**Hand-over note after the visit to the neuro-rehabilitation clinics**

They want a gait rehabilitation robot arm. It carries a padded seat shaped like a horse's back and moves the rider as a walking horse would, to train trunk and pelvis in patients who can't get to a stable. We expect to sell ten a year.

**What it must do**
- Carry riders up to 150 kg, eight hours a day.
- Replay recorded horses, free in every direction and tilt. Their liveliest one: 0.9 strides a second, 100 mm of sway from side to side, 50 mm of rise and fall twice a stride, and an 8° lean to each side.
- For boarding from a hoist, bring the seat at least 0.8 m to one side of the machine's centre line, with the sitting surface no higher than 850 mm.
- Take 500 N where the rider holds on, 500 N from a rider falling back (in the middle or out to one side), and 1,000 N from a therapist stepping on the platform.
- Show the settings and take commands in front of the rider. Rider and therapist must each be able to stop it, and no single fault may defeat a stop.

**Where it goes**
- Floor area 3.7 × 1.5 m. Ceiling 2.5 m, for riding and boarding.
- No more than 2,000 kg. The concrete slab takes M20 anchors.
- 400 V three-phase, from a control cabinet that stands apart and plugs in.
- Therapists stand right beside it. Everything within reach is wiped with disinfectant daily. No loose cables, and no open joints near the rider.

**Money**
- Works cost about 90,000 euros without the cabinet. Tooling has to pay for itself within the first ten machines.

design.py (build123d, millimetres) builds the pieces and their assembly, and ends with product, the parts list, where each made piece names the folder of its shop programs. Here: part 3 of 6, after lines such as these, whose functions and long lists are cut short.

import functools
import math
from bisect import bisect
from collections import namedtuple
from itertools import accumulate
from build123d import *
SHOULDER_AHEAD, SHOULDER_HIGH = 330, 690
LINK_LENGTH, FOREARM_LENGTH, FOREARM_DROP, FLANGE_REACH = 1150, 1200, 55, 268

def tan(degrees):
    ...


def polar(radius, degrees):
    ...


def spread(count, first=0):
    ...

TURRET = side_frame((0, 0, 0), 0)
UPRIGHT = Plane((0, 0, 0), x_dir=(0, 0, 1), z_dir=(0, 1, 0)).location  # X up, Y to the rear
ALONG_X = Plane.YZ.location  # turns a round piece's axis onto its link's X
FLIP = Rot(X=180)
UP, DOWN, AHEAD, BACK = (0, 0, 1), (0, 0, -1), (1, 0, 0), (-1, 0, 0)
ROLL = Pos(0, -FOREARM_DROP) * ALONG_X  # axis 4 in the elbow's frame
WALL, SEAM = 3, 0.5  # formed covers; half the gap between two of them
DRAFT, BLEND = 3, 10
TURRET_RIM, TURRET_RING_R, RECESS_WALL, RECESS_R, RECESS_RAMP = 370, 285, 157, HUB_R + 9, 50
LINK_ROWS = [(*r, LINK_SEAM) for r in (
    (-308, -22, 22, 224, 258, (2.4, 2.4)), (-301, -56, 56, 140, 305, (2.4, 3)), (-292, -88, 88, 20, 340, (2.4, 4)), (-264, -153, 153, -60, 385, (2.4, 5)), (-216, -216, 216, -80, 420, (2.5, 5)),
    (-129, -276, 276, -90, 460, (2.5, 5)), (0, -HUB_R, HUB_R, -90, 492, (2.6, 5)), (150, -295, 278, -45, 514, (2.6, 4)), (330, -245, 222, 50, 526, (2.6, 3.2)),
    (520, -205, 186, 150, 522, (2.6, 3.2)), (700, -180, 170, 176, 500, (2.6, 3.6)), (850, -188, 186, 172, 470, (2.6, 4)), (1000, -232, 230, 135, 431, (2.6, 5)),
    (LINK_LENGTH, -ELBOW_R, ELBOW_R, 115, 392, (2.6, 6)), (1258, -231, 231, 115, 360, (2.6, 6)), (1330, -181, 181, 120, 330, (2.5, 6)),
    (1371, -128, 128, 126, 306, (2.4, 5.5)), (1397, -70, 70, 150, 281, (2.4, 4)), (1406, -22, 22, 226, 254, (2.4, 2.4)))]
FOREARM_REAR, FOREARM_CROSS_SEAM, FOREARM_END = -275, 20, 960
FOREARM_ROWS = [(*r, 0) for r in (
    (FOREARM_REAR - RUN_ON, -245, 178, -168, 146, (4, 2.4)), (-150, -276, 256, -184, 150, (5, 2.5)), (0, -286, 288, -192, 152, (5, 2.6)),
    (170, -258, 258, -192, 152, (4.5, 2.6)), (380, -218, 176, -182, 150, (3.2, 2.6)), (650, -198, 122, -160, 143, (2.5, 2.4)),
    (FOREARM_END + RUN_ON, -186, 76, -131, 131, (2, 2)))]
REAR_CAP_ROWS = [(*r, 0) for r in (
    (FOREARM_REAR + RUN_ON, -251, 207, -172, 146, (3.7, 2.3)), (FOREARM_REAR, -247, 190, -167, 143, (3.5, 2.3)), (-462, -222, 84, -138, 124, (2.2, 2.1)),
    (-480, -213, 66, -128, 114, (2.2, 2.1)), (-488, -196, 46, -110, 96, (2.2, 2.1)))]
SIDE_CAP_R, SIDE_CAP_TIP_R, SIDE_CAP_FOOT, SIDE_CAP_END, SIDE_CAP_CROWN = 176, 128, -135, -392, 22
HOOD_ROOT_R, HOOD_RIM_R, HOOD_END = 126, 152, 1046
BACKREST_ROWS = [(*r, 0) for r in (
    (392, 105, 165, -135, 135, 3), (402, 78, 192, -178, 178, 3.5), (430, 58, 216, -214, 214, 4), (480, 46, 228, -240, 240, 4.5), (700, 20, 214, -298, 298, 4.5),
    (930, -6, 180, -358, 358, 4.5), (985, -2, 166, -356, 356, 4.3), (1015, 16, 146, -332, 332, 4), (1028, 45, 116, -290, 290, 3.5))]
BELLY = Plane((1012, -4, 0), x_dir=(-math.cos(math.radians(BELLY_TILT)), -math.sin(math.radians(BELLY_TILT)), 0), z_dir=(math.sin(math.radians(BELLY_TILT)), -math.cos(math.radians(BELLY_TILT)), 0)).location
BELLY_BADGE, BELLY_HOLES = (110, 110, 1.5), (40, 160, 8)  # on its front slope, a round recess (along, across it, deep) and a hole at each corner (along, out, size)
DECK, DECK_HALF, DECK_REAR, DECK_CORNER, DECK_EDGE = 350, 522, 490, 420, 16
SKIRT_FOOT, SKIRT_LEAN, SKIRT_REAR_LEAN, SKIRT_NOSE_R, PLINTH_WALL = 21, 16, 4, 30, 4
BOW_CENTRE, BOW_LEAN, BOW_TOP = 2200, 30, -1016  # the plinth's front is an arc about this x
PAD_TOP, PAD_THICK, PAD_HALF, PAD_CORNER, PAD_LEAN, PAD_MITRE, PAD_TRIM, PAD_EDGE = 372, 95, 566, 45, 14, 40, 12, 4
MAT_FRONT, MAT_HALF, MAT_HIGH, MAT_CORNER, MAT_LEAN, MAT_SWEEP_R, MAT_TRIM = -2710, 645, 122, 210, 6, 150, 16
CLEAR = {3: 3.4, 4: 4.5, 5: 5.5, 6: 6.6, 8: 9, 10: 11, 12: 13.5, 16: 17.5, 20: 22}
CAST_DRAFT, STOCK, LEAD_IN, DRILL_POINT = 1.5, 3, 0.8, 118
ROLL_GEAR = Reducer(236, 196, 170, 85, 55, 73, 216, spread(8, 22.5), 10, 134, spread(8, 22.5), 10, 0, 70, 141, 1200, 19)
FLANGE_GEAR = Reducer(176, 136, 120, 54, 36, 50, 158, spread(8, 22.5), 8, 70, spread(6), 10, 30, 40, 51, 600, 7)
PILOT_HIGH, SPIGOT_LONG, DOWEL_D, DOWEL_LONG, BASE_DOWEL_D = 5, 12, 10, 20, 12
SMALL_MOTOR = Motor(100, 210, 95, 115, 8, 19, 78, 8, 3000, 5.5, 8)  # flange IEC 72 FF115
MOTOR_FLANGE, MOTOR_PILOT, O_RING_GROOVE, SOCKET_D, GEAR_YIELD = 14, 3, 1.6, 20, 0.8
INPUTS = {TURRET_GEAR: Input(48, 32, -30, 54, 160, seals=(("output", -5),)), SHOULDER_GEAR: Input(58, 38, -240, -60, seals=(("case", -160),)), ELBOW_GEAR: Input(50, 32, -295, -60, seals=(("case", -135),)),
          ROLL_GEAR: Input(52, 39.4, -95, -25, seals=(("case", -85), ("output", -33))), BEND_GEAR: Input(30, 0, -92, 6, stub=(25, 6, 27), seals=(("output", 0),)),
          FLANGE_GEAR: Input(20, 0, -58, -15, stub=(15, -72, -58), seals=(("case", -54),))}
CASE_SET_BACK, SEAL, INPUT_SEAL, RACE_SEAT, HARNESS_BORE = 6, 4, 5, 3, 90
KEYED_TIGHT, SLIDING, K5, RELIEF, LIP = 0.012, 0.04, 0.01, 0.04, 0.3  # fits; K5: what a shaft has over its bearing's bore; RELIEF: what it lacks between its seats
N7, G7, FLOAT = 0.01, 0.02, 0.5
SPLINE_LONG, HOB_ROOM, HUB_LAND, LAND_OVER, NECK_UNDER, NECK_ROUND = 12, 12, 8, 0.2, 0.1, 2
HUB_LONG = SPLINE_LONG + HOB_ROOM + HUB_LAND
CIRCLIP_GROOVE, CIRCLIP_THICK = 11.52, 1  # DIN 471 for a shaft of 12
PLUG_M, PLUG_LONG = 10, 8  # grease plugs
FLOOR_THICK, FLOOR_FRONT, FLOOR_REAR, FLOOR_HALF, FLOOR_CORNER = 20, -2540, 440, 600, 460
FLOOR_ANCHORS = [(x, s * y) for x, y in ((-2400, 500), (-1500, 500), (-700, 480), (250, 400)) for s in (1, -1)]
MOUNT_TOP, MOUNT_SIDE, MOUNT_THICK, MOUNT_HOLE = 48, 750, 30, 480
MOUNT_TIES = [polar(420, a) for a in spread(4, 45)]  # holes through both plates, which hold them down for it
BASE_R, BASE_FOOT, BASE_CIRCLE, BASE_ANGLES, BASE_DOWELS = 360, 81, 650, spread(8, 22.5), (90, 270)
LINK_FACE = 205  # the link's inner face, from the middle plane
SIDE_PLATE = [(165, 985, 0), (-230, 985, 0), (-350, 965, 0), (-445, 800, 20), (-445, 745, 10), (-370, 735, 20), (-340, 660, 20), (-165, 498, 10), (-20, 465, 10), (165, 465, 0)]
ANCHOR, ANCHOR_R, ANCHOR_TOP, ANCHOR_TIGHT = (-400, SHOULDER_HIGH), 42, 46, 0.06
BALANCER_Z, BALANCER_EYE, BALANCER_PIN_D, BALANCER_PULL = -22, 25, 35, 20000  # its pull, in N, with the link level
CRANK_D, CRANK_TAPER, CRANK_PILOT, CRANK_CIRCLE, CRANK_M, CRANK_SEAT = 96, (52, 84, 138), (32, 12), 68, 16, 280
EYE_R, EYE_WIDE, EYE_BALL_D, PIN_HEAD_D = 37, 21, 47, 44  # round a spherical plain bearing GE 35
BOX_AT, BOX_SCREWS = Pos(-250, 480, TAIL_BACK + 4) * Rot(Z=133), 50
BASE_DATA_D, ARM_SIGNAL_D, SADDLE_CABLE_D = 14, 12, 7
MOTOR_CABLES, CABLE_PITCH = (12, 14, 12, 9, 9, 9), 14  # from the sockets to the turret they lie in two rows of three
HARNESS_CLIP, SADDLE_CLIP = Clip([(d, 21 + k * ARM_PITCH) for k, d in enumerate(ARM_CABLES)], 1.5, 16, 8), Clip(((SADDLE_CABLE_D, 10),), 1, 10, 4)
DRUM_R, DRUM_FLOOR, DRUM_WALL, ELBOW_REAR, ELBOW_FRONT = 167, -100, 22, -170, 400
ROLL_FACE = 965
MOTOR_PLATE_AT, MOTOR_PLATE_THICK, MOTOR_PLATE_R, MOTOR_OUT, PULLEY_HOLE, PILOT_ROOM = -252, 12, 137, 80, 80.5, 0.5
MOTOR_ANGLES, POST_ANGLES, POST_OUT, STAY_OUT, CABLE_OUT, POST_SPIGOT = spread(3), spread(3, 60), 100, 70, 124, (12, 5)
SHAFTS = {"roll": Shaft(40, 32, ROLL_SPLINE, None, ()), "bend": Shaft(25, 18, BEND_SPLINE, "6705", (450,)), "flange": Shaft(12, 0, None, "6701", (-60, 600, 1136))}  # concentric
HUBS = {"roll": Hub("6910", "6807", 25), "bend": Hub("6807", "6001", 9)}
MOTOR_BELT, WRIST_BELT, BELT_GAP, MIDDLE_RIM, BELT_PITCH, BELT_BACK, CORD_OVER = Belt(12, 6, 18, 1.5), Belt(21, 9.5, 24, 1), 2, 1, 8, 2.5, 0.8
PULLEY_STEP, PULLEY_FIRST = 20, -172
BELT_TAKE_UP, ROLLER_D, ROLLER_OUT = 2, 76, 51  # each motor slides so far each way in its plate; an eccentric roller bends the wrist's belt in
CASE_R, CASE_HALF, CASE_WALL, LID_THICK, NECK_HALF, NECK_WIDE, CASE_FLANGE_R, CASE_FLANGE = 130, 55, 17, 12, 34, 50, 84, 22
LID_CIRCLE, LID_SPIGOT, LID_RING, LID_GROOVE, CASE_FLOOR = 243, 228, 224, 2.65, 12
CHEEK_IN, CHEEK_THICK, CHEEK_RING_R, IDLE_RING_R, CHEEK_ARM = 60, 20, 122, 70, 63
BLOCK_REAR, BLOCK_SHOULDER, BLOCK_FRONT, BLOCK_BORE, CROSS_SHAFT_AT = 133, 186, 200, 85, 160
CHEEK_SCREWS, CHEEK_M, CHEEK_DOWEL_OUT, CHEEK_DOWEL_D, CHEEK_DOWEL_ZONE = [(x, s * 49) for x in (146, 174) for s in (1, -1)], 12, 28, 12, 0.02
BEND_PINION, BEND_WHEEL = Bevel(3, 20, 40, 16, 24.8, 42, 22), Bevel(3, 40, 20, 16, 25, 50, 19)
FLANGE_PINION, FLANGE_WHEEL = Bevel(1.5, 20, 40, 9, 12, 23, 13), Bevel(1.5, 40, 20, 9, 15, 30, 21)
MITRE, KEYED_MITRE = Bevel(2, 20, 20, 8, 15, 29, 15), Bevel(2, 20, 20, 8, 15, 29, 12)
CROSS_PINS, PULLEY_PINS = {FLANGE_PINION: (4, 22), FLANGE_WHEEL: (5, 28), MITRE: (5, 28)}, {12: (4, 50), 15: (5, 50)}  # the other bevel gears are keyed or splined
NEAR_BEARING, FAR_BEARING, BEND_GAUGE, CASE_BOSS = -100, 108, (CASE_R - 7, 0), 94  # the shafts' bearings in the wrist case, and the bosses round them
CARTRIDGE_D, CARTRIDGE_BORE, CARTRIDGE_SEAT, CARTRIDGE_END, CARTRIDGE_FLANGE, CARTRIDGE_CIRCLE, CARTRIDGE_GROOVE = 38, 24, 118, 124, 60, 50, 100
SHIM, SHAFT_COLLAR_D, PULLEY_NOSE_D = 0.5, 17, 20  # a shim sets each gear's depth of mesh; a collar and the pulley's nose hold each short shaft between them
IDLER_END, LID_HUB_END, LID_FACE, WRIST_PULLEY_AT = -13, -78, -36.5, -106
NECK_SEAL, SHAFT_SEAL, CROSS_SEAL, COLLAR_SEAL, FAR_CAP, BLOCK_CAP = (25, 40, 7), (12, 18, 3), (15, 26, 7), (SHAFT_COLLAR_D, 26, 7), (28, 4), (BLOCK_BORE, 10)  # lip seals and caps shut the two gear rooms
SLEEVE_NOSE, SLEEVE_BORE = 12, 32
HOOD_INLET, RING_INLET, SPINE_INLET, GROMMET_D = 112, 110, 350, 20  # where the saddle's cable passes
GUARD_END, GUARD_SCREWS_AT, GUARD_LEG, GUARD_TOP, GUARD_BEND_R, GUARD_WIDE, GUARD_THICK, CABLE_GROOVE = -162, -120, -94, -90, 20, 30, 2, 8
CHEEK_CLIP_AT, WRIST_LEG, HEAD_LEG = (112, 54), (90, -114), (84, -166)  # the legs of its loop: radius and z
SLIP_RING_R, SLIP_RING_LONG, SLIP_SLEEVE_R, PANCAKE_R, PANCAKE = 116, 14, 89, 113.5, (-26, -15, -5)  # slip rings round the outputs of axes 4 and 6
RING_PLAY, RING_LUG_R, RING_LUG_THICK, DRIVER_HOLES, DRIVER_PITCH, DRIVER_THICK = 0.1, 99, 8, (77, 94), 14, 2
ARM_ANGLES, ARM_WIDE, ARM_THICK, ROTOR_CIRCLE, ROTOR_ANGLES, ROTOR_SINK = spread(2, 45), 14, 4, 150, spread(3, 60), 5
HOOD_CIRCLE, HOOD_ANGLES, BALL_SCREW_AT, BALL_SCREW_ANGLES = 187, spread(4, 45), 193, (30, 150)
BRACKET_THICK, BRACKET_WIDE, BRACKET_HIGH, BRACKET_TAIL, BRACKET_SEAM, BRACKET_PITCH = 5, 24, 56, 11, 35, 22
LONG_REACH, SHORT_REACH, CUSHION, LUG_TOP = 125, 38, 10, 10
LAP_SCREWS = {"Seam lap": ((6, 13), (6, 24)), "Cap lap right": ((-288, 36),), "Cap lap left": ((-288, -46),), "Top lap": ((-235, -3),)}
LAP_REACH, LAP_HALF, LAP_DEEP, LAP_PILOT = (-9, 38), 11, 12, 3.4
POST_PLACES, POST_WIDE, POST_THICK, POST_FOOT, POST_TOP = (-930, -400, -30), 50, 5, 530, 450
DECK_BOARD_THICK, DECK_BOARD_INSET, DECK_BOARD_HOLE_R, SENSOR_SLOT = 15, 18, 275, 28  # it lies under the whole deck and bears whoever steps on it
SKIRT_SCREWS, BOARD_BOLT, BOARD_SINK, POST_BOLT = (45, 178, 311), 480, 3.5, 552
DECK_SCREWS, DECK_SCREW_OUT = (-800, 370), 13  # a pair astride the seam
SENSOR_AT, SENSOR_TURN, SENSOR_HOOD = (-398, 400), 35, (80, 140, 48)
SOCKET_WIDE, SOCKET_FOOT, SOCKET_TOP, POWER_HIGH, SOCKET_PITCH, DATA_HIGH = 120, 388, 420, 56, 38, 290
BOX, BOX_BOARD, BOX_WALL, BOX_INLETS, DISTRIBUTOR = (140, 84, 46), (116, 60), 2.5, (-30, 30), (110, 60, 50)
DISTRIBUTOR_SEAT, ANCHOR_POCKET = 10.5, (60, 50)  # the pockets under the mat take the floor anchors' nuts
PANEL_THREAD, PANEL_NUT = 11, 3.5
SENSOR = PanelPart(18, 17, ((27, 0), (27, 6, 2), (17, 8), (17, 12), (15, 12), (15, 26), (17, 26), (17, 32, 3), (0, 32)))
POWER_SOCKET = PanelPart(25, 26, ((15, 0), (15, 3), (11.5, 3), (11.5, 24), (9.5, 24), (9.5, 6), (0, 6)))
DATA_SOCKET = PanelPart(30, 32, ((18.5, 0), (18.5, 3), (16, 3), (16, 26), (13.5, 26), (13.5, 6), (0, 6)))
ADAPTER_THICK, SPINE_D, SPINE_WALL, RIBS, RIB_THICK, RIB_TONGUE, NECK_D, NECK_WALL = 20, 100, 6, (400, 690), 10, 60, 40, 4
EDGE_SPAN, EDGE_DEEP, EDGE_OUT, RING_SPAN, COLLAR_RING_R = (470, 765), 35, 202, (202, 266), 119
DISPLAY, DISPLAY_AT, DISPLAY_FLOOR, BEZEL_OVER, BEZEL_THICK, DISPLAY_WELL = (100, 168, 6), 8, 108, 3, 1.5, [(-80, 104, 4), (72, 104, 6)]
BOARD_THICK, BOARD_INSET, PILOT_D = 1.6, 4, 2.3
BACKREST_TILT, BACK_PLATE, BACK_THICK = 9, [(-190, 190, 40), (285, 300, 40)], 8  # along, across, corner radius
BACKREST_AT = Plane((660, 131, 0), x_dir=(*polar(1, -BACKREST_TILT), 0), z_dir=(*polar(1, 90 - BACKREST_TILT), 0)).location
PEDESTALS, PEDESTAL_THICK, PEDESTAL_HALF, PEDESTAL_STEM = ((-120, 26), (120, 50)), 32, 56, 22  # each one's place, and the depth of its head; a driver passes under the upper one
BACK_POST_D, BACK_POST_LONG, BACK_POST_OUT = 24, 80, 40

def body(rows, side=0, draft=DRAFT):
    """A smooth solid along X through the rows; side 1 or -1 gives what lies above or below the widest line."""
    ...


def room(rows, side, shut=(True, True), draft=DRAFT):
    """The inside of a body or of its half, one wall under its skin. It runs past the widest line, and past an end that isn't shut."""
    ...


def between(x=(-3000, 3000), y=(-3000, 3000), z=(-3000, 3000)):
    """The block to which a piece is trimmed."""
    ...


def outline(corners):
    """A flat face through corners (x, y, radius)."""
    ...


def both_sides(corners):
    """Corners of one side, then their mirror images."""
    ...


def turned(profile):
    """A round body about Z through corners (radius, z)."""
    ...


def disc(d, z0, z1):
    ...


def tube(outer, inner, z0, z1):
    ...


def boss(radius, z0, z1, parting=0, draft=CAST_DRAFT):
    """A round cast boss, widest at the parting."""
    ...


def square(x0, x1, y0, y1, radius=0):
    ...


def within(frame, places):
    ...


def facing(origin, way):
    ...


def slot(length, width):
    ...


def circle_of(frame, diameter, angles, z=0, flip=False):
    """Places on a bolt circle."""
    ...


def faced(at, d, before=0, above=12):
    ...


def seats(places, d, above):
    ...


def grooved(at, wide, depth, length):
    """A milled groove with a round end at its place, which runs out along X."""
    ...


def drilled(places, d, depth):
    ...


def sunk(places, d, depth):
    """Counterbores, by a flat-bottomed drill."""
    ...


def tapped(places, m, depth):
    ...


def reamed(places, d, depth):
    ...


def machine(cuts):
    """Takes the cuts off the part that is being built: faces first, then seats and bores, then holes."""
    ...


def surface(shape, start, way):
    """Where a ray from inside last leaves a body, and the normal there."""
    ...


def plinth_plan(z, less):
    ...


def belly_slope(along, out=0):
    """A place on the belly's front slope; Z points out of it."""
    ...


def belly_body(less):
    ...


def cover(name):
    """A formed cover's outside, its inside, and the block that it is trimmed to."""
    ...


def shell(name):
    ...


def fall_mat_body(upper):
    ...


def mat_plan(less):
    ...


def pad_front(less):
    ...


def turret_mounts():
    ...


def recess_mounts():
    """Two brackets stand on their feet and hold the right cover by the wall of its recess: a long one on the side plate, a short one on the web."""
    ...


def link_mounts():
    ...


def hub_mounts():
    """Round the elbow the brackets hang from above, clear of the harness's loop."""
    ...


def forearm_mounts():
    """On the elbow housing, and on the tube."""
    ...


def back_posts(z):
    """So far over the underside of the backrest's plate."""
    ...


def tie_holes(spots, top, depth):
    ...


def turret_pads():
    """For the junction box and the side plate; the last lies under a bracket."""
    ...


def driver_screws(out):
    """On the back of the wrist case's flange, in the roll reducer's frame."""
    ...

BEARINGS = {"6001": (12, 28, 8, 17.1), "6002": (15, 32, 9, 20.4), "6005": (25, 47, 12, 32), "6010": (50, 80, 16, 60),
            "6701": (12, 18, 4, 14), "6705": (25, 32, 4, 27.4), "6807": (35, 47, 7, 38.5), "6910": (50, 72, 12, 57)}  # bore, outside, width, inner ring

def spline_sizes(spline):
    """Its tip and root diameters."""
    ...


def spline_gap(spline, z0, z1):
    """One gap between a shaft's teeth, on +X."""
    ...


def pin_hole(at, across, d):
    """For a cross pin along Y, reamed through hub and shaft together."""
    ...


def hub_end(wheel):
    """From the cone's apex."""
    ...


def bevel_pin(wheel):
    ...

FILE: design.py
def make_panel_nut(part):
    with BuildPart() as nut:
        with BuildSketch():
            RegularPolygon(part.thread / 2 + 3.4, 8)
            Circle(part.thread / 2, mode=Mode.SUBTRACT)
        extrude(amount=-PANEL_NUT)
    return nut.part


def make_display():
    with BuildPart() as display:
        with BuildSketch():
            RectangleRounded(*DISPLAY[:2], 3)
        extrude(amount=DISPLAY[2])
        with BuildSketch(Plane.XY.offset(DISPLAY[2])):
            Rectangle(DISPLAY[0] - 14, DISPLAY[1] - 14)
        extrude(amount=-0.8, mode=Mode.SUBTRACT)
        add(between((14, 26), (-10, 10), (-7, 0)))  # its socket
    return display.part


def make_distributor():
    length, width, high = DISTRIBUTOR
    with BuildPart() as block:
        with BuildSketch():
            RectangleRounded(length, width, 4)
            Circle(CLEAR[6] / 2, mode=Mode.SUBTRACT)
        extrude(amount=high)
        add(disc(12, DISTRIBUTOR_SEAT, high), mode=Mode.SUBTRACT)
    return block.part


def make_safety_edge():
    with BuildPart() as edge:
        extrude(Plane.ZY * outline([(-9, 0), (-9, -14, 6), (-3, -EDGE_DEEP, 2), (3, -EDGE_DEEP, 2), (9, -14, 6), (9, 0)]), EDGE_SPAN[1] - EDGE_SPAN[0], dir=(1, 0, 0))
    return edge.part


# ---------------------------------------------------------------- slip rings and cable fittings
def ring_threads(axis, rotor):
    if axis == "Roll":
        return tapped(within(Rot(Z=90), driver_screws(DRIVER_HOLES[1])), 4, RING_LUG_THICK) * rotor
    return tapped(circle_of(Pos(), ROTOR_CIRCLE, ROTOR_ANGLES), 4, 9) * rotor


def make_roll_ring(rotor):
    """The slip ring of axis 4, in its reducer's frame. The cable leaves the rotor by one lug, and the driver is screwed to the other."""
    foot, bore, under_lug = WALL - CASE_SET_BACK, (ROLL_GEAR.output + RING_PLAY) / 2, CASE_FLANGE - RING_LUG_THICK
    front = foot + SLIP_RING_LONG
    with BuildPart() as ring:
        if rotor:
            add(turned([(bore, 0.5 - CASE_SET_BACK), (SLIP_SLEEVE_R, 0.5 - CASE_SET_BACK), (SLIP_SLEEVE_R, CASE_FLANGE), (bore + 1, CASE_FLANGE), (bore + 1, 0), (bore, 0)]))
            add([between((s * (bore + 1), s * RING_LUG_R), (-half, half), (under_lug, CASE_FLANGE)) for s, half in ((1, 8), (-1, DRIVER_PITCH))])
            machine(ring_threads("Roll", rotor))
        else:
            add(tube(2 * SLIP_RING_R, 2 * SLIP_SLEEVE_R + 0.1, foot, front))
            machine(drilled(circle_of(Pos(Z=front), HOOD_CIRCLE, HOOD_ANGLES), CLEAR[4], SLIP_RING_LONG + 1))
    return ring.part


def ring_driver():
    holes = [(at.position.X, at.position.Y, CLEAR[4]) for out in DRIVER_HOLES for at in driver_screws(out)]
    return Plate(pierced(square(-DRIVER_PITCH, DRIVER_PITCH, DRIVER_HOLES[0] - 6, RING_LUG_R, 3), holes), DRIVER_THICK)


ARM_SCREWS = [Rot(Z=a) * Pos(FLANGE_GEAR.flange / 2, 0, BALL_SCREW_AT - BLOCK_FRONT - FLANGE_GEAR.back) * Rot(Y=90) for a in ARM_ANGLES]  # on the head block, in the flange reducer's frame


def make_flange_ring(rotor):
    """The flat slip ring of axis 6, in its reducer's frame."""
    (rear, middle, front), spigot, bore, block = PANCAKE, FLANGE_GEAR.spigot / 2, (FLANGE_GEAR.output + RING_PLAY) / 2, FLANGE_GEAR.flange / 2
    with BuildPart() as ring:
        if rotor:
            add(turned([(spigot + 0.5, middle + 0.1), (PANCAKE_R, middle + 0.1), (PANCAKE_R, front), (90, front), (90, 0), (bore, 0), (bore, 0.5 - CASE_SET_BACK), (spigot + 0.5, 0.5 - CASE_SET_BACK)]))
            machine(ring_threads("Flange", rotor))
        else:
            add(tube(2 * PANCAKE_R, 2 * spigot, rear, middle))
            add([Rot(Z=a) * between((block, block + ARM_THICK), (-ARM_WIDE / 2, ARM_WIDE / 2), (ARM_SCREWS[0].position.Z - 6, rear)) for a in ARM_ANGLES])
            add([at * disc(CLEAR[4], -1, ARM_THICK + 1) for at in ARM_SCREWS], mode=Mode.SUBTRACT)
    return ring.part


def in_clip(clip, k=0):
    """Where a cable lies in a clip."""
    d, out = clip.loops[k]
    return -out, 0, d / 2 + clip.thick + 0.2


def make_clip(clip):
    """Its foot lies on z = 0, and its loops toward -X."""
    with BuildPart() as piece:
        with BuildSketch(Plane.XZ):
            with Locations((clip.wide / 2, 0)):
                Rectangle(clip.loops[-1][1] + clip.wide / 2, clip.thick, align=(Align.MAX, Align.MIN))
            for more, mode in ((clip.thick, Mode.ADD), (0, Mode.SUBTRACT)):
                for k, (d, _) in enumerate(clip.loops):
                    with Locations(in_clip(clip, k)[::2]):
                        Circle(d / 2 + more, mode=mode)
        extrude(amount=clip.wide / 2, both=True)
        Hole(CLEAR[clip.m] / 2)
    return piece.part


def make_earth_lug():
    with BuildPart() as lug:
        add([disc(12, 0, 1), between((4, 12), (-2.5, 2.5), (0, 1)), between((10, 20), (-2.5, 2.5), (0, 5))])
        Hole(3.2)
    return lug.part


def make_grommet():
    r = GROMMET_D / 2
    return turned([(r - 2, 2, 1), (r + 3, 2, 1), (r + 3, 0), (r, 0), (r, -8), (r + 1, -8), (r - 1, -10), (r - 2, -10)])


# ---------------------------------------------------------------- plates, strips, bars and turned pieces
Plate = namedtuple("Plate", "face thick cuts", defaults=((),))  # a flat outline at z = 0, and what is drilled or milled after
Strip = namedtuple("Strip", "corners thick wide cuts", defaults=((),))  # bent: the corners (x, z, radius) of its outer face, turning left; its middle is y = 0
Bar = namedtuple("Bar", "d bore start end cuts", defaults=((),))
Turned = namedtuple("Turned", "outside inside cuts grooves", defaults=((), ()))  # corners (radius, z), both from the low end up; grooves: (root radius, z, width)


def pierced(corners, holes=()):
    """An outline with round holes (x, y, d)."""
    outer = outline(corners).outer_wire() if isinstance(corners, list) else corners
    return Face(outer, [Wire.make_circle(d / 2, Plane((x, y, 0))) for x, y, d in holes])


def stepped(start, *steps, lead=1 / 3):
    """The outside of a shaft from its steps (diameter, where it ends), with a lead-in at each end."""
    ends = [start, *(z for _, z in steps)]
    corners = [(d / 2, z) for (d, end), begin in zip(steps, ends) for z in (begin, end)]
    (first, _), (last, end) = corners[0], corners[-1]
    return [(first - lead, start), (first, start + 3 * lead), *corners[1:-1], (last, end - 3 * lead), (last - lead, end)]


def on_circle(diameter, angles, d):
    return [(*polar(diameter / 2, a), d) for a in angles]


def plate(spec):
    with BuildPart() as piece:
        extrude(spec.face, spec.thick, dir=(0, 0, 1))
        machine(spec.cuts)
    return piece.part


def strip_section(corners, thick):
    points = [Vector(*c[:2]) for c in corners]
    inward = [Vector(a.Y - b.Y, b.X - a.X).normalized() for a, b in zip(points, points[1:])]
    inner = [p + (a + b) * (thick / (1 + a.dot(b))) for p, a, b in zip(points, [inward[0], *inward], [*inward, inward[-1]])]
    return outline([*corners, *reversed([(p.X, p.Y, c[2] and c[2] - thick) for p, c in zip(inner, corners)])])


def strip(spec):
    with BuildPart() as piece:
        extrude(Plane.XZ * strip_section(spec.corners, spec.thick), spec.wide / 2, both=True)
        machine(spec.cuts)
    return piece.part


def bar(spec):
    with BuildPart() as piece:
        add(tube(spec.d, spec.bore, spec.start, spec.end) if spec.bore else disc(spec.d, spec.start, spec.end))
        machine(spec.cuts)
    return piece.part


def lathed(spec):
    with BuildPart() as piece:
        add(turned([*spec.outside, *reversed(spec.inside or [(0, spec.outside[0][1]), (0, spec.outside[-1][1])])]))
        for root, z, wide in spec.grooves:
            add(tube(2 * root + 10, 2 * root, z, z + wide), mode=Mode.SUBTRACT)
        machine(spec.cuts)
    return piece.part


# ---------------------------------------------------------------- platform
def floor_outline(more=0):
    return both_sides([(FLOOR_FRONT - more, FLOOR_HALF + more, 150 + more), (FLOOR_REAR + more, FLOOR_HALF + more, FLOOR_CORNER + more)])

POSTS = [Pos(x) * Rot(Z=a) for x in POST_PLACES for a in (90, -90)]
POST_BOLT_AT = Pos(POST_BOLT, 0, FLOOR_THICK + POST_THICK)
SOCKET_BOLTS = [Pos(SOCKET_FOOT + 16, s * 40, FLOOR_THICK + POST_THICK) for s in (1, -1)]
BOARD_UNDER = DECK - PLINTH_WALL - DECK_BOARD_THICK
BOARD_BOLTS = [*(post * Pos(BOARD_BOLT, 0, BOARD_UNDER) for post in POSTS if post.position.X != POST_PLACES[1]), Pos(SOCKET_TOP + 20, 0, BOARD_UNDER)]
SENSORS = [Pos(SENSOR_AT[0], s * SENSOR_AT[1], DECK) * Rot(Z=180 - s * SENSOR_TURN) for s in (1, -1)]


def floor_plate():
    bolts = [at * POST_BOLT_AT for at in POSTS] + SOCKET_BOLTS
    return Plate(pierced(floor_outline(), [(x, y, CLEAR[20]) for x, y in FLOOR_ANCHORS]), FLOOR_THICK, tapped([at * Pos(Z=-POST_THICK) for at in bolts], 8, FLOOR_THICK + 3) + tie_holes(MOUNT_TIES, FLOOR_THICK, FLOOR_THICK + 1))


def mounting_plate():
    thick = MOUNT_TOP - FLOOR_THICK
    top = Pos(Z=thick)
    return Plate(pierced(square(-MOUNT_SIDE / 2, MOUNT_SIDE / 2, -MOUNT_SIDE / 2, MOUNT_SIDE / 2, 150), [(0, 0, MOUNT_HOLE)]), MOUNT_THICK,
                 faced(top, 2 * BASE_R + 10, MOUNT_HOLE) + tapped(circle_of(top, BASE_CIRCLE, BASE_ANGLES), 20, thick + 5) + reamed(circle_of(top, BASE_CIRCLE, BASE_DOWELS), BASE_DOWEL_D, thick + 1)
                 + tie_holes(MOUNT_TIES, MOUNT_THICK, MOUNT_THICK + 1))


def skirt_out(z, less=0):
    return DECK_HALF + (DECK - z) * tan(SKIRT_LEAN) - less / math.cos(math.radians(SKIRT_LEAN))


def skirt_rear(z):
    """The inside of the skirt's rear wall, on the seam; Z points out."""
    lean = Vector(1, 0, tan(SKIRT_REAR_LEAN))
    return Plane((DECK_REAR - PLINTH_WALL + (DECK - z) * lean.Z, 0, z), x_dir=(0, 1, 0), z_dir=lean).location


SOCKETS = {POWER_SOCKET: [skirt_rear(POWER_HIGH + k * SOCKET_PITCH) for k in range(len(MOTOR_CABLES))], DATA_SOCKET: [skirt_rear(DATA_HIGH)]}
MAIN_EARTH = Pos(FLOOR_REAR + 30, 42, FLOOR_THICK + POST_THICK) * Rot(Z=180)


def post_screws(less=0):
    """Through the skirt, in a post's frame."""
    side = Vector(1, 0, tan(SKIRT_LEAN)).normalized()
    return [facing(Vector(skirt_out(z), 0, z) - side * less, side) for z in SKIRT_SCREWS]


def deck_screws(side):
    return [Pos(x, side * DECK_SCREW_OUT, DECK) for x in DECK_SCREWS]


def plinth_post():
    radius = 2 * POST_THICK + 1
    corners = [(POST_FOOT, FLOOR_THICK, 0), *((skirt_out(z, PLINTH_WALL), z, radius) for z in (FLOOR_THICK, BOARD_UNDER)), (POST_TOP, BOARD_UNDER, 0)]
    return Strip(corners, POST_THICK, POST_WIDE, drilled([POST_BOLT_AT], CLEAR[8], POST_THICK + 2) + tapped([*post_screws(PLINTH_WALL), Pos(BOARD_BOLT, 0, BOARD_UNDER)], 5, POST_THICK + 2))


def deck_board():
    """Each sensor slides in along a slot with its half of the plinth."""
    with BuildSketch() as shape:
        add(Pos(Z=PLINTH_WALL - DECK) * plinth_plan(DECK - PLINTH_WALL, DECK_BOARD_INSET))
        Circle(DECK_BOARD_HOLE_R, mode=Mode.SUBTRACT)
        with Locations(*((SENSOR_AT[0], s * (SENSOR_AT[1] + 100)) for s in (1, -1))):
            SlotCenterToCenter(200, SENSOR_SLOT, rotation=90, mode=Mode.SUBTRACT)
    bolts, screws = (within(Pos(Z=-BOARD_UNDER), places) for places in (BOARD_BOLTS, deck_screws(1) + deck_screws(-1)))
    tops = [at * Pos(Z=DECK_BOARD_THICK) for at in bolts]
    return Plate(shape.face(), DECK_BOARD_THICK, drilled(tops, 11, BOARD_SINK) + drilled(tops, CLEAR[5], DECK_BOARD_THICK + 1) + drilled([at * Pos(Z=-PLINTH_WALL) for at in screws], 3.8, DECK_BOARD_THICK + 1))


def socket_bracket():
    """It lies behind the skirt's rear seam, and bears the deck board's end."""
    corners = [(SOCKET_FOOT, FLOOR_THICK, 0), *((skirt_rear(z).position.X, z, 2 * POST_THICK + 1) for z in (FLOOR_THICK, BOARD_UNDER)), (SOCKET_TOP, BOARD_UNDER, 0)]
    cuts = [cut for part, places in SOCKETS.items() for cut in sunk(places, part.thread + 0.5, POST_THICK + 2)]
    return Strip(corners, POST_THICK, SOCKET_WIDE, cuts + drilled(SOCKET_BOLTS, CLEAR[8], POST_THICK + 2) + tapped([MAIN_EARTH], 6, POST_THICK + 2) + tapped(BOARD_BOLTS[-1:], 5, POST_THICK + 2))


def make_sensor_hood():
    deep, wide, high = SENSOR_HOOD
    with BuildPart() as hood:
        for less, mode in ((0, Mode.ADD), (WALL, Mode.SUBTRACT)):
            extrude(Plane.XZ * outline([(less - deep / 2 - 14, 0), (deep / 2 + less, 0), (deep / 2 + less, high - less), (less - deep / 2, high - 6 - less, 8 - less)]), wide / 2 - less, both=True, mode=mode)
        with BuildSketch():  # its foot, which sits on the deck
            with Locations((-7, 0)):
                Rectangle(deep + 12, wide - 2)
            with Locations((10, 0)):
                RectangleRounded(deep + 16, wide - 26, 20, mode=Mode.SUBTRACT)
        extrude(amount=1.5)
        add(between((-deep, 0), (-29, 29), (0, 33)), mode=Mode.SUBTRACT)  # a notch by which it slides over the sensor
    return hood.part


def floor_room():
    """What the floor plate and the nuts of its anchors take out of the mat."""
    d, high = ANCHOR_POCKET
    return Solid.extrude(Pos(Z=-5) * outline(floor_outline(0.5)), (0, 0, FLOOR_THICK + 5)) + [Pos(x, y) * boss(d / 2, 0, FLOOR_THICK + high, draft=5) for x, y in FLOOR_ANCHORS if x < BOW_TOP]


def make_mat():
    return ((fall_mat_body(False) & mat_plan(MAT_TRIM)) - floor_room()).solid()


def make_mat_border():
    return ((fall_mat_body(False) & mat_plan(0)) - mat_plan(MAT_TRIM)).solid()


def make_plinth_pad():
    return (fall_mat_body(True) & pad_front(PAD_TRIM)).solid()


def make_pad_border():
    return ((fall_mat_body(True) & pad_front(0)) - pad_front(PAD_TRIM)).solid()


# ---------------------------------------------------------------- turret fittings
EYE_FACE = BALANCER_Z + BALANCER_EYE / 2 + 1
PIN_END = BALANCER_Z - BALANCER_EYE / 2 - 0.3


def pin_tip():
    r = BALANCER_PIN_D / 2
    return [(r - 1, PIN_END), (r, PIN_END + 1)], tapped([Pos(Z=PIN_END) * FLIP], 12, 24)


def anchor_pin():
    (tip, hole), r, seat, head = pin_tip(), BALANCER_PIN_D / 2, (BALANCER_PIN_D + ANCHOR_TIGHT) / 2, PIN_HEAD_D / 2
    return Turned([*tip, (r, EYE_FACE - 0.5), (seat, EYE_FACE), (seat, ANCHOR_TOP), (head, ANCHOR_TOP), (head, ANCHOR_TOP + 7), (head - 1, ANCHOR_TOP + 8)], [], hole)


def crank_pin():
    """It tapers as its moment does, and stands on a bolted foot; the pilot only places it."""
    (tip, hole), (waist, thick, thick_at), pilot, top = pin_tip(), CRANK_TAPER, (CRANK_PILOT[0] - SLIDING) / 2, LINK_FACE + CRANK_PILOT[1]
    r, shoulder = BALANCER_PIN_D / 2, EYE_FACE - 0.7
    return Turned([*tip, (r, shoulder), (r + 2.5, shoulder), (waist / 2, shoulder + 6), (thick / 2, thick_at), (CRANK_D / 2, thick_at + 22), (CRANK_D / 2, LINK_FACE), (pilot, LINK_FACE), (pilot, top - 1), (pilot - 1, top)],
                  [], hole + tapped(circle_of(Pos(Z=LINK_FACE), CRANK_CIRCLE, spread(6)), CRANK_M, 28))


def pin_washer():
    return Plate(pierced(Wire.make_circle(PIN_HEAD_D / 2), [(0, 0, CLEAR[12])]), 6)


def corner_spots(length, width, inset):
    return [(x * (length / 2 - inset), y * (width / 2 - inset)) for x in (1, -1) for y in (1, -1)]


BOX_FLOOR, BOX_BOARD_AT = 4, 13
BOX_PLUGS = {"Cabinet": (-51, 16), "Console": (-51, 4), "First channels": (-45, -24), "Servo drives": (-45, -13), "Second channels": (4, -24), "Safety unit": (4, -13)}  # each socket's first pin
BOX_BOARD_SCREWS, BOX_LID_SCREWS = corner_spots(*BOX_BOARD, BOARD_INSET), corner_spots(*BOX[:2], 5)


def screw_bosses(spots, z0, z1, d=8):
    """Adds bosses with pilot holes for tapping screws, which come from z1."""
    add([Pos(x, y) * disc(d, z0, z1) for x, y in spots])
    add([Pos(x, y) * disc(PILOT_D, z1, z1 + math.copysign(10, z0 - z1)) for x, y in spots], mode=Mode.SUBTRACT)


def make_junction_box():
    length, width, high = BOX
    with BuildPart() as box:
        with BuildSketch():
            RectangleRounded(length, width, 5)
        extrude(amount=high)
        with BuildSketch(Plane.XY.offset(BOX_FLOOR)):
            RectangleRounded(length - 2 * BOX_WALL, width - 2 * BOX_WALL, 3)
        extrude(amount=high, mode=Mode.SUBTRACT)
        screw_bosses(BOX_BOARD_SCREWS, 1, BOX_BOARD_AT)
        screw_bosses(BOX_LID_SCREWS, 1, high, 8.5)
        add([at * disc(CLEAR[6], 0, BOX_FLOOR) for at in circle_of(Pos(), 2 * BOX_SCREWS, (0, 180))], mode=Mode.SUBTRACT)
        add([between((x - BASE_DATA_D / 2, x + BASE_DATA_D / 2), (-width, 0), (high - BASE_DATA_D - 1, high)) & between(y=(-width, 3 - width / 2)) for x in BOX_INLETS], mode=Mode.SUBTRACT)
    return box.part


def box_lid():
    return Plate(pierced(square(-BOX[0] / 2, BOX[0] / 2, -BOX[1] / 2, BOX[1] / 2, 5), [(x, y, CLEAR[3]) for x, y in BOX_LID_SCREWS]), 3)


def board(size):
    return Plate(pierced(square(-size[0] / 2, size[0] / 2, -size[1] / 2, size[1] / 2), [(x, y, 3.2) for x, y in corner_spots(*size, BOARD_INSET)]), BOARD_THICK)


def turret_side_plate():
    """It shuts the turret's cover where the link arm sweeps past."""
    face = pierced(SIDE_PLATE, [(at.position.X, at.position.Y, CLEAR[m]) for at, m in zip(turret_pads()[2:], (6, 6, 8))]) - Face(Wire.make_circle(RECESS_R, Plane((SHOULDER_AHEAD, SHOULDER_HIGH, 0))))
    return Plate(face.face(), WALL)


# ---------------------------------------------------------------- cover brackets
def leg_spots(reach):
    return [Pos(reach, 0, BRACKET_SEAM + s * BRACKET_PITCH / 2) * Rot(Y=90 - s * DRAFT) for s in (-1, 1)]  # square to the drafted covers


def cover_bracket(reach):
    corners = [(-BRACKET_TAIL, -BRACKET_THICK, 0), (reach, -BRACKET_THICK, 2 * BRACKET_THICK + 1), (reach, BRACKET_HIGH, 0)]
    return Strip(corners, BRACKET_THICK, BRACKET_WIDE, drilled([Pos()], CLEAR[8], BRACKET_THICK + 2) + tapped([at * Pos(Z=0.2) for at in leg_spots(reach)], 5, BRACKET_THICK + 2))


def cushion():
    return Plate(pierced(square(-20, 20, -BRACKET_WIDE / 2, BRACKET_WIDE / 2, 3), [(s * BRACKET_PITCH / 2, 0, 7.5) for s in (1, -1)]), CUSHION)


def cushion_at(at, reach):
    return at * Pos(reach, 0, BRACKET_SEAM) * Rot(Y=90)


def screw_seat(skin, at):
    """A screw that stands at a place and pulls a curved cover on: its head lies on the highest point under it."""
    way = at.z_axis.direction
    rim = [(at * Pos(*polar(4.75, a))).position for a in spread(6)]
    return at * Pos(Z=round(max((surface(skin, p, way)[0] - p).dot(way) for p in rim), 2))


def belly_mounts():
    """Where the ribs' tongues end; Z points down, X across."""
    floors = [surface(BELLY * belly_body(0), (x + RIB_THICK / 2, -150, 0), (0, -1, 0))[0] for x in RIBS]
    return [Plane((p.X, round(p.Y + WALL + CUSHION - 1), 0), x_dir=(0, 0, 1), z_dir=(0, -1, 0)).location for p in floors]


def belly_inlets():
    """Where the safety edges' leads come in."""
    return [facing(*surface(BELLY * belly_body(0), (EDGE_SPAN[0] - 36, -160, s * 140), (0, -1, s))) for s in (1, -1)]


def rib_screws(at):
    return [at * Pos(s * BRACKET_PITCH / 2) for s in (1, -1)]


STAYS = circle_of(ROLL, 2 * STAY_OUT, POST_ANGLES, MOTOR_PLATE_AT, True)
CAP_END = REAR_CAP_ROWS[-1][0]
SIDE_CAP_BOSSES = [Pos(x, 0, -150) for x in (140, -140)]


@functools.cache
def cover_screws(name):
    """The places of a cover's screws, in the cover's own frame."""
    if name.startswith("Plinth"):
        return [post * at for post in POSTS[name.endswith("left") :: 2] for at in post_screws()]
    if name == "Rear cap":
        return [at * Pos(Z=MOTOR_PLATE_AT - CAP_END) for at in STAYS]
    if name == "Belly":
        return [screw_seat(belly_body(0), BELLY.inverse() * at) for mount_at in belly_mounts() for at in rib_screws(mount_at)]
    side, legs = 1 if name.endswith(("right", "outer", "rear")) else -1, lambda places, reach: [at * leg for at in places for leg in leg_spots(reach)]
    if name.startswith("Turret"):
        (tail, nose), (ramp, front) = turret_mounts(), recess_mounts()
        skin, spots = cover(name)[0], within(UPRIGHT.inverse() * TURRET, legs([*tail, front], SHORT_REACH) + legs([*nose, ramp], LONG_REACH))
    elif name.startswith("Link"):
        skin, spots = body(LINK_ROWS, side), legs(link_mounts(), LONG_REACH) + legs(hub_mounts(), SHORT_REACH)
    else:
        skin, spots = body(FOREARM_ROWS, side), legs(sum(forearm_mounts(), []), SHORT_REACH)
    return [screw_seat(skin, at) for at in spots if cover(name)[2].is_inside(at.position)]


@functools.cache
def lap_screws(name):
    """X points across the seam, to the cover that the lap is glued in."""
    skin = body(REAR_CAP_ROWS, draft=0) if name.startswith("Cap") else body(FOREARM_ROWS, 1 if name == "Seam lap" else -1)
    hits, across = [surface(skin, (x, 0, math.copysign(1, a)), (0, *polar(1, a))) for x, a in LAP_SCREWS[name]], Vector(UP if name == "Top lap" else AHEAD)
    return [screw_seat(skin, Plane(point - 10 * way, x_dir=across - way * way.dot(across), z_dir=way).location) for point, way in hits]


def make_lap(name):
    """Its back follows the inside of both covers."""
    places, (right, left) = lap_screws(name), (room(FOREARM_ROWS, side, (False, False)) for side in (1, -1))
    with BuildPart() as lap:
        add([at * between(LAP_REACH, (-LAP_HALF - 20 * (k < len(places) - 1), LAP_HALF + 20 * (k > 0)), (-LAP_DEEP, 20)) for k, at in enumerate(places)])
        block = lap.part
        if name == "Seam lap":
            add(right, mode=Mode.INTERSECT)
        elif name == "Top lap":
            add((block & right & between(z=(0, 3000))) + (block & left & between(z=(-3000, 0))), mode=Mode.REPLACE)
        else:
            add((block & (left if name.endswith("left") else right) & between(x=(FOREARM_REAR, 0))) + (block & cover("Rear cap")[1] & between(x=(-3000, FOREARM_REAR))), mode=Mode.REPLACE)
        add([at * disc(LAP_PILOT, -LAP_DEEP - 8, 0) for at in places], mode=Mode.SUBTRACT)
    return lap.part


def cover_cuts(name):
    cuts = drilled(cover_screws(name), CLEAR[5], 7)
    for lap in {"Forearm cover rear": ["Seam lap"], "Forearm cover left": ["Top lap"], "Rear cap": ["Cap lap right", "Cap lap left"]}.get(name, []):
        cuts += drilled(lap_screws(lap), CLEAR[4], 7)
    if name.startswith("Plinth"):
        left = name.endswith("left")
        cuts += drilled([SENSORS[left]], SENSOR.thread + 0.5, 7) + drilled(deck_screws(-1 if left else 1), CLEAR[5], 7)
        cuts += [cut for part, places in SOCKETS.items() for cut in sunk([at * Pos(Z=PLINTH_WALL) for at in places], 2 * part.front[0][0] + 1, PLINTH_WALL + 2)]
    if name == "Belly":
        along, out, size = BELLY_HOLES
        corners = [facing(*surface(belly_body(0), (at * Pos(Z=-20)).position, at.z_axis.direction)) for at in (belly_slope(along, out), belly_slope(along, -out))]
        cuts += drilled(within(BELLY.inverse(), belly_inlets()), 6, 6) + drilled(corners, size, 6)
    if name.startswith("Forearm"):
        cuts += sunk([at for at in back_posts(-4) if cover(name)[2].is_inside(at.position)], BACK_POST_D + 4, 30)
    if name == "Forearm cover left":
        cuts += drilled(side_cap_screws(), CLEAR[4], 7)
    return cuts


def make_cover(name):
    if name == "Plinth left":
        return mirror(make_cover("Plinth right"), Plane.XZ)
    with BuildPart() as piece:
        add(shell(name))
        machine(cover_cuts(name))
    return piece.part


@functools.cache
def side_cap_screws():
    """They go in from inside the forearm's cover."""
    inside = room(FOREARM_ROWS, -1, (False, False))
    return [Pos(at.position.X, 0, round(max(surface(inside, (at * Pos(*polar(4, a))).position, (0, 0, -1))[0].Z for a in spread(4)), 2)) for at in SIDE_CAP_BOSSES]


def make_side_cap():
    cone = lambda less: turned([(0, SIDE_CAP_FOOT), (SIDE_CAP_R - less, SIDE_CAP_FOOT), (SIDE_CAP_TIP_R - less, SIDE_CAP_END + less), (0, SIDE_CAP_END + less)])
    with BuildPart() as cap:
        for less, mode in ((0, Mode.ADD), (WALL, Mode.SUBTRACT)):
            with BuildSketch(Plane.XZ):
                with BuildLine():
                    Polyline((0, SIDE_CAP_END - SIDE_CAP_CROWN + less), (0, SIDE_CAP_FOOT), (SIDE_CAP_R - less, SIDE_CAP_FOOT), (SIDE_CAP_TIP_R - less, SIDE_CAP_END + less))
                    TangentArc((0, SIDE_CAP_END - SIDE_CAP_CROWN + less), (SIDE_CAP_TIP_R - less, SIDE_CAP_END + less), tangent=(1, 0))
                make_face()
                fillet(vertices().sort_by(Axis.X)[-2], 8 - less)
            revolve(axis=Axis.Z, mode=mode)
        for at in SIDE_CAP_BOSSES:
            add((at * disc(14, -70, 0) + between((at.position.X * 1.04, at.position.X * 1.3), (-2, 2), (-220, -150))) & cone(1))
            add(at * disc(3.4, -62, 0), mode=Mode.SUBTRACT)
        add(Pos(Z=-0.2) * body(FOREARM_ROWS, -1), mode=Mode.SUBTRACT)
    return cap.part


# ---------------------------------------------------------------- backrest
def back_post():
    return Bar(BACK_POST_D, 0, 0, BACK_POST_LONG, drilled([Pos(Z=BACK_POST_LONG)], CLEAR[8], BACK_POST_LONG + 1))


def backrest_plate():
    return Plate(pierced(both_sides(BACK_PLATE), [(x, s * BACK_POST_OUT, CLEAR[8]) for x, _ in PEDESTALS for s in (1, -1)]), BACK_THICK)


def backrest_hollow():
    """What the forearm, the hood, the plate and its screws take out of the foam."""
    plan = [((BACKREST_AT * Pos(x + math.copysign(10, x))).position.X, half + 10, r) for x, half, r in BACK_PLATE]
    pocket = Solid.extrude_taper(Plane.XZ.offset(30) * outline(both_sides(plan)), (0, 220, 0), 2) & BACKREST_AT * between(z=(-300, BACK_THICK))
    heads = [Pos(at.position) * Rot(X=-90) * boss(13, -4, 13, -4, 5) for at in back_posts(BACK_THICK)]
    return [body(FOREARM_ROWS), pocket, *heads, ROLL * turned([(0, FOREARM_END - 8), (HOOD_ROOT_R + 5, FOREARM_END - 8), (HOOD_RIM_R + 6, HOOD_END + 4), (0, HOOD_END + 4)])]


def make_backrest():
    with BuildPart() as backrest:
        add(body(BACKREST_ROWS, draft=0))
        for hollow in backrest_hollow():
            add(hollow, mode=Mode.SUBTRACT)
    return backrest.part


# ---------------------------------------------------------------- wrist drive
MOTORS_AT = [ROLL * Rot(Z=a) * Pos(MOTOR_OUT, 0, MOTOR_PLATE_AT) * Rot(Z=90) for a in MOTOR_ANGLES]
PULLEYS_AT = [PULLEY_FIRST - MOTOR_BELT.pulley - k * PULLEY_STEP for k in range(3)]
WRIST_AXIS = Pos(FOREARM_LENGTH, -FOREARM_DROP) * ALONG_X * FLIP  # the pinions' apex, in the elbow's frame
PULLEY_PIN_AT = Pos(Z=WRIST_PULLEY_AT + WRIST_BELT.pulley / 2)
ROLLER_AT = Pos(CROSS_SHAFT_AT / 2, -ROLLER_OUT) * FLIP
PINION_HUB, INPUT_HUB = FOREARM_LENGTH - hub_end(BEND_PINION), ROLL_FACE + INPUTS[ROLL_GEAR].start  # along the forearm
NECK_BEARING, FAR_CLIP = FOREARM_LENGTH + NEAR_BEARING - BEARINGS["6005"][2], FOREARM_LENGTH + FAR_BEARING + BEARINGS["6001"][2]
PINION_BEARING = hub_end(FLANGE_PINION) + SHIM  # the pinion of axis 6 lies beyond the apex


def motor_plate():
    """Each motor slides in slots to tighten its belt. A recess clears the pilot of its flange, IEC 72 FF115."""
    top, spots = Pos(Z=MOTOR_PLATE_THICK), [Rot(Z=a) * Pos(MOTOR_OUT) for a in MOTOR_ANGLES]
    holes = [(0, 0, PULLEY_HOLE), *on_circle(SMALL_MOTOR.circle, spread(4, 45), CLEAR[SMALL_MOTOR.m])]
    slots = [spot * Pos(x, y) * slot(d + 2 * BELT_TAKE_UP, d).outer_wire() for spot in spots for x, y, d in holes]
    wide, deep = SMALL_MOTOR.pilot + 2 * BELT_TAKE_UP + PILOT_ROOM, MOTOR_PILOT + 1
    recesses = [cut for spot in spots for cut in faced(spot * Pos(Z=deep) * FLIP, wide, PULLEY_HOLE, deep + 0.5)]
    return Plate(Face(Wire.make_circle(MOTOR_PLATE_R + 3), slots), MOTOR_PLATE_THICK,
                 recesses + reamed(circle_of(top, 2 * POST_OUT, POST_ANGLES), POST_SPIGOT[0], MOTOR_PLATE_THICK + 1) + drilled(circle_of(top, 2 * STAY_OUT, POST_ANGLES), CLEAR[5], MOTOR_PLATE_THICK + 1)
                 + drilled(circle_of(top, 2 * CABLE_OUT, POST_ANGLES), 22, MOTOR_PLATE_THICK + 1))


def motor_post():
    length, (d, deep) = ELBOW_REAR - MOTOR_PLATE_AT - MOTOR_PLATE_THICK, POST_SPIGOT
    return Turned(stepped(-deep, (d - RELIEF, 0), (20, length), (d - RELIEF, length + deep)), [(CLEAR[8] / 2, z) for z in (-deep, length + deep)])


def cap_stay():
    length = MOTOR_PLATE_AT - CAP_END - WALL
    return Bar(12, 0, 0, length, tapped([FLIP, Pos(Z=length)], 5, 14))


def long_shaft(name):
    """Along the forearm. Only its short seats are tight, and its ends are stepped down, so that each bearing slides up to its own seat."""
    shaft, pulley = SHAFTS[name], PULLEYS_AT[list(SHAFTS).index(name)]
    free, seat = shaft.d - RELIEF, shaft.d + K5
    steadies = [step for z in shaft.steadies for step in ((free, z - 1), (seat, z + BEARINGS[shaft.steady][2] + 1))]
    if not shaft.spline:
        tip = [(seat, FAR_CLIP), (CIRCLIP_GROOVE, FAR_CLIP + CIRCLIP_THICK + 0.1), (free, FAR_CLIP + 3)]
        near = FOREARM_LENGTH + PINION_BEARING
        pinion = [(free, near - 2 * FLANGE_PINION.hub_long), (shaft.d - K5, near), (seat, near + BEARINGS["6001"][2])]
        outside = stepped(pulley, (free, PULLEYS_AT[1]), (seat, PULLEYS_AT[1] + BEARINGS["6001"][2]), *steadies, *pinion, (free, FOREARM_LENGTH + FAR_BEARING), *tip, lead=0.2)
        return Turned(outside, [], pin_hole(Pos(Z=pulley + MOTOR_BELT.pulley / 2), shaft.d, PULLEY_PINS[shaft.d][0]) + pin_hole(Pos(Z=FOREARM_LENGTH + bevel_pin(FLANGE_PINION)), shaft.d, CROSS_PINS[FLANGE_PINION][0]))
    tip, start, hub = spline_sizes(shaft.spline)[0], pulley + HUBS[name].seat, INPUT_HUB if name == "roll" else PINION_HUB
    land, neck, end = tip + LAND_OVER + KEYED_TIGHT, [(free, NECK_BEARING), (seat, FOREARM_LENGTH + NEAR_BEARING)] * (name == "bend"), hub + HUB_LONG
    outside = stepped(start, (tip, start + HUB_LONG / 2), (land, start + HUB_LONG + 0.5), *steadies, *neck, (free, hub - 0.5), (land, end - HUB_LONG / 2), (tip, end), lead=0.08)
    return Turned(outside, [((shaft.bore + RELIEF) / 2, z) for z in (start, end)])  # honed tube: the next shaft's bearings slide in it


def spline_spans(spec):
    """The teeth go on through the neck's round."""
    start, end, long = spec.outside[0][1], spec.outside[-1][1], SPLINE_LONG + NECK_ROUND
    return (start, start + long), (end - long, end)


def hob_necks(spec, spline):
    """Their radius, and the middle of each."""
    middle = SPLINE_LONG + HOB_ROOM / 2
    return (spline_sizes(spline)[1] - NECK_UNDER) / 2, (spec.outside[0][1] + middle, spec.outside[-1][1] - middle)


def make_long_shaft(name):
    spec, spline = long_shaft(name), SHAFTS[name].spline
    with BuildPart() as shaft:
        add(lathed(spec))
        if spline:
            radius, places = hob_necks(spec, spline)
            with BuildSketch(Plane.XZ), Locations([(radius, z) for z in places]):
                RectangleRounded(5 * NECK_ROUND, HOB_ROOM, NECK_ROUND, align=(Align.MIN, Align.CENTER))
            revolve(axis=Axis.Z, mode=Mode.SUBTRACT)
            gaps = [spline_gap(spline, *span) for span in spline_spans(spec)]
            add([Rot(Z=a) * gap for gap in gaps for a in spread(spline.teeth, 180 / spline.teeth)], mode=Mode.SUBTRACT)
    return shaft.part


def neck_sleeve():
    """Between the roll reducer's pilot and the bend shaft's bearing: it backs the bearing against the pinion's thrust, and holds the seal."""
    start, seat, (_, seal, wide) = ROLL_FACE + PILOT_HIGH + 0.1, BEARINGS["6005"][1], NECK_SEAL
    inside = [(SLEEVE_BORE / 2, start), (SLEEVE_BORE / 2, NECK_BEARING - wide - 1), (seal / 2, NECK_BEARING - wide - 1), (seal / 2, NECK_BEARING - 0.5), (seal / 2 + 0.5, NECK_BEARING)]
    return Turned(stepped(start, (seat - 1, NECK_BEARING - SLEEVE_NOSE), (seat + K5, NECK_BEARING)), inside)

def pinion_spacer():
    return Turned(stepped(FOREARM_LENGTH + NEAR_BEARING, (BEARINGS["6005"][3] - 1, PINION_HUB)), [((SHAFTS["bend"].d + 0.5) / 2, z) for z in (FOREARM_LENGTH + NEAR_BEARING, PINION_HUB)])


def pinion_cartridge():
    """The pinion's thrust goes through its shim and the near bearing into one shoulder; the far bearing and the circlip hold the shaft the other way."""
    (_, seat, wide, _), r, flange, bore = BEARINGS["6001"], (CARTRIDGE_D - G7) / 2, CARTRIDGE_FLANGE / 2, CARTRIDGE_BORE / 2
    outside = [(r - LEAD_IN, PINION_BEARING), (r, PINION_BEARING + LEAD_IN), (r, CARTRIDGE_SEAT), (flange, CARTRIDGE_SEAT), (flange, CARTRIDGE_END - 1), (flange - 1, CARTRIDGE_END)]
    inside = [(seat / 2 + 0.5, PINION_BEARING), (seat / 2, PINION_BEARING + 0.5), (seat / 2, PINION_BEARING + wide), (bore, PINION_BEARING + wide),
              (bore, FAR_BEARING), (seat / 2, FAR_BEARING), (seat / 2, CARTRIDGE_END - 0.5), (seat / 2 + 0.5, CARTRIDGE_END)]
    return Turned(outside, inside, drilled(circle_of(Pos(Z=CARTRIDGE_END), CARTRIDGE_CIRCLE, spread(4, 45)), CLEAR[5], CARTRIDGE_END - CARTRIDGE_SEAT + 1), [(CARTRIDGE_D / 2 - 1.7, CARTRIDGE_GROOVE, LID_GROOVE)])


def collared_shaft(bearing_at, collar_end, steps, gear_pin):
    """From the pulley's end: its bearing's seat, a collar that the seal runs on, then further steps. The seal comes on last, and clears the pin holes."""
    (d, _, wide, _), r = BEARINGS["6002"], SHAFT_COLLAR_D / 2
    low, high = stepped(WRIST_PULLEY_AT, (d - RELIEF, bearing_at), (d + K5, bearing_at + wide), lead=0.5)[:-2], stepped(collar_end, *steps, lead=0.5)[2:]
    collar = [((d + K5) / 2, bearing_at + wide), (r - 0.4, bearing_at + wide), (r, bearing_at + wide + 1), (r, collar_end - 1), (r - 0.4, collar_end), (steps[0][0] / 2, collar_end)]
    return Turned([*low, *collar, *high], [], pin_hole(PULLEY_PIN_AT, d, PULLEY_PINS[d][0]) + gear_pin)


def idler_shaft():
    """The wheel's thrust goes through its shim into the upper bearing."""
    d, _, wide, _ = BEARINGS["6002"]
    return collared_shaft(LID_HUB_END, LID_FACE - wide, [(d + K5, LID_FACE), (d - K5, IDLER_END)], pin_hole(Pos(Z=-bevel_pin(FLANGE_WHEEL)), d, CROSS_PINS[FLANGE_WHEEL][0]))


def cross_shaft():
    """The mitre stands on the collar, and that on the lower bearing, whose outer ring lies between head block and cheek. The upper bearing floats."""
    d = BEARINGS["6002"][0]
    return collared_shaft(-CHEEK_IN, -hub_end(MITRE), [(d - K5, BLOCK_BORE / 2 - 2), (d + K5, CHEEK_IN + 2)], pin_hole(Pos(Z=-bevel_pin(MITRE)) * Rot(Z=90), d, CROSS_PINS[MITRE][0]))


LID_SEAT = LID_THICK - CASE_HALF
LID_SCREWS = circle_of(Pos(Z=LID_SEAT) * FLIP, LID_CIRCLE, spread(6, 30), LID_THICK - 6.5)
LID_PLUGS = circle_of(Pos(Z=-CASE_HALF) * FLIP, 170, (130, 230))  # to fill, and to vent or drain
GUARD_SCREWS = [Pos(GUARD_SCREWS_AT, s * SADDLE_CLIP.loops[0][1], -CASE_HALF) * FLIP for s in (1, -1)]
GUARD_CLIP = Plane((GUARD_LEG, SADDLE_CLIP.loops[0][1], GUARD_TOP + 6), x_dir=(0, 1, 0), z_dir=AHEAD).location
CHEEK_CLIP = Pos(*CHEEK_CLIP_AT) * FLIP * Rot(Z=90)


def cable_guard():
    """In the wrist's frame, turned over."""
    floor = CASE_HALF - GUARD_THICK
    holes = drilled(within(FLIP, GUARD_SCREWS), CLEAR[4], GUARD_THICK + 1) + drilled([FLIP * GUARD_CLIP], CLEAR[4], GUARD_THICK + 1)
    return Strip([(GUARD_END, floor, 0), (GUARD_LEG, floor, GUARD_BEND_R), (GUARD_LEG, -GUARD_TOP, 0)], GUARD_THICK, GUARD_WIDE, holes)


def lid_grooves():
    """The guard's bed, and the cable's groove under it."""
    way, bend = lambda x: Pos(x, 0, -CASE_HALF) * FLIP * Rot(Z=180), GUARD_LEG - GUARD_BEND_R
    return grooved(way(bend + 6), GUARD_WIDE + 1, GUARD_THICK, CASE_R + bend + 6) + grooved(way(GUARD_LEG), CABLE_GROOVE, GUARD_THICK + SADDLE_CABLE_D, CASE_R + GUARD_LEG)


def wrist_lid():
    (seat, _, _, inner), (_, bore, wide, _) = BEARINGS["6010"], BEARINGS["6002"]
    shoulder, spigot = LID_HUB_END + BEARINGS["6010"][2], LID_SPIGOT / 2 - 0.09
    outside = [(seat / 2 - 0.8, LID_HUB_END), ((seat + K5) / 2, LID_HUB_END + 0.8), ((seat + K5) / 2, shoulder), (inner / 2 - 1, shoulder), (inner / 2 - 1, -CASE_HALF), (CASE_R - 2, -CASE_HALF), (CASE_R - 1, 1 - CASE_HALF),
               (CASE_R - 1, LID_SEAT), (spigot, LID_SEAT), (spigot, LID_FACE - 0.8), (spigot - 0.8, LID_FACE)]
    r, seal, low, high = (bore - N7) / 2, COLLAR_SEAL[1] / 2, LID_HUB_END + wide, LID_FACE - wide
    inside = [(r + 0.5, LID_HUB_END), (r, LID_HUB_END + 0.5), (r, low), (seal, low), (seal, high), (r, high), (r, LID_FACE - 0.5), (r + 0.5, LID_FACE)]
    cuts = seats(LID_SCREWS, 11, 6.5) + drilled(LID_SCREWS, CLEAR[6], 7) + tapped(LID_PLUGS, PLUG_M, LID_FACE + CASE_HALF + 3) + lid_grooves() + tapped([at * Pos(Z=-GUARD_THICK) for at in GUARD_SCREWS], 4, LID_THICK)
    return Turned(outside, inside, cuts, [(LID_RING / 2 + 0.3, LID_SEAT + 1.5, LID_GROOVE)])


CHEEK_BOLTS = [Pos(x, y) for x, y in CHEEK_SCREWS]
CHEEK_DOWELS = [Pos(CROSS_SHAFT_AT, s * CHEEK_DOWEL_OUT) for s in (1, -1)]
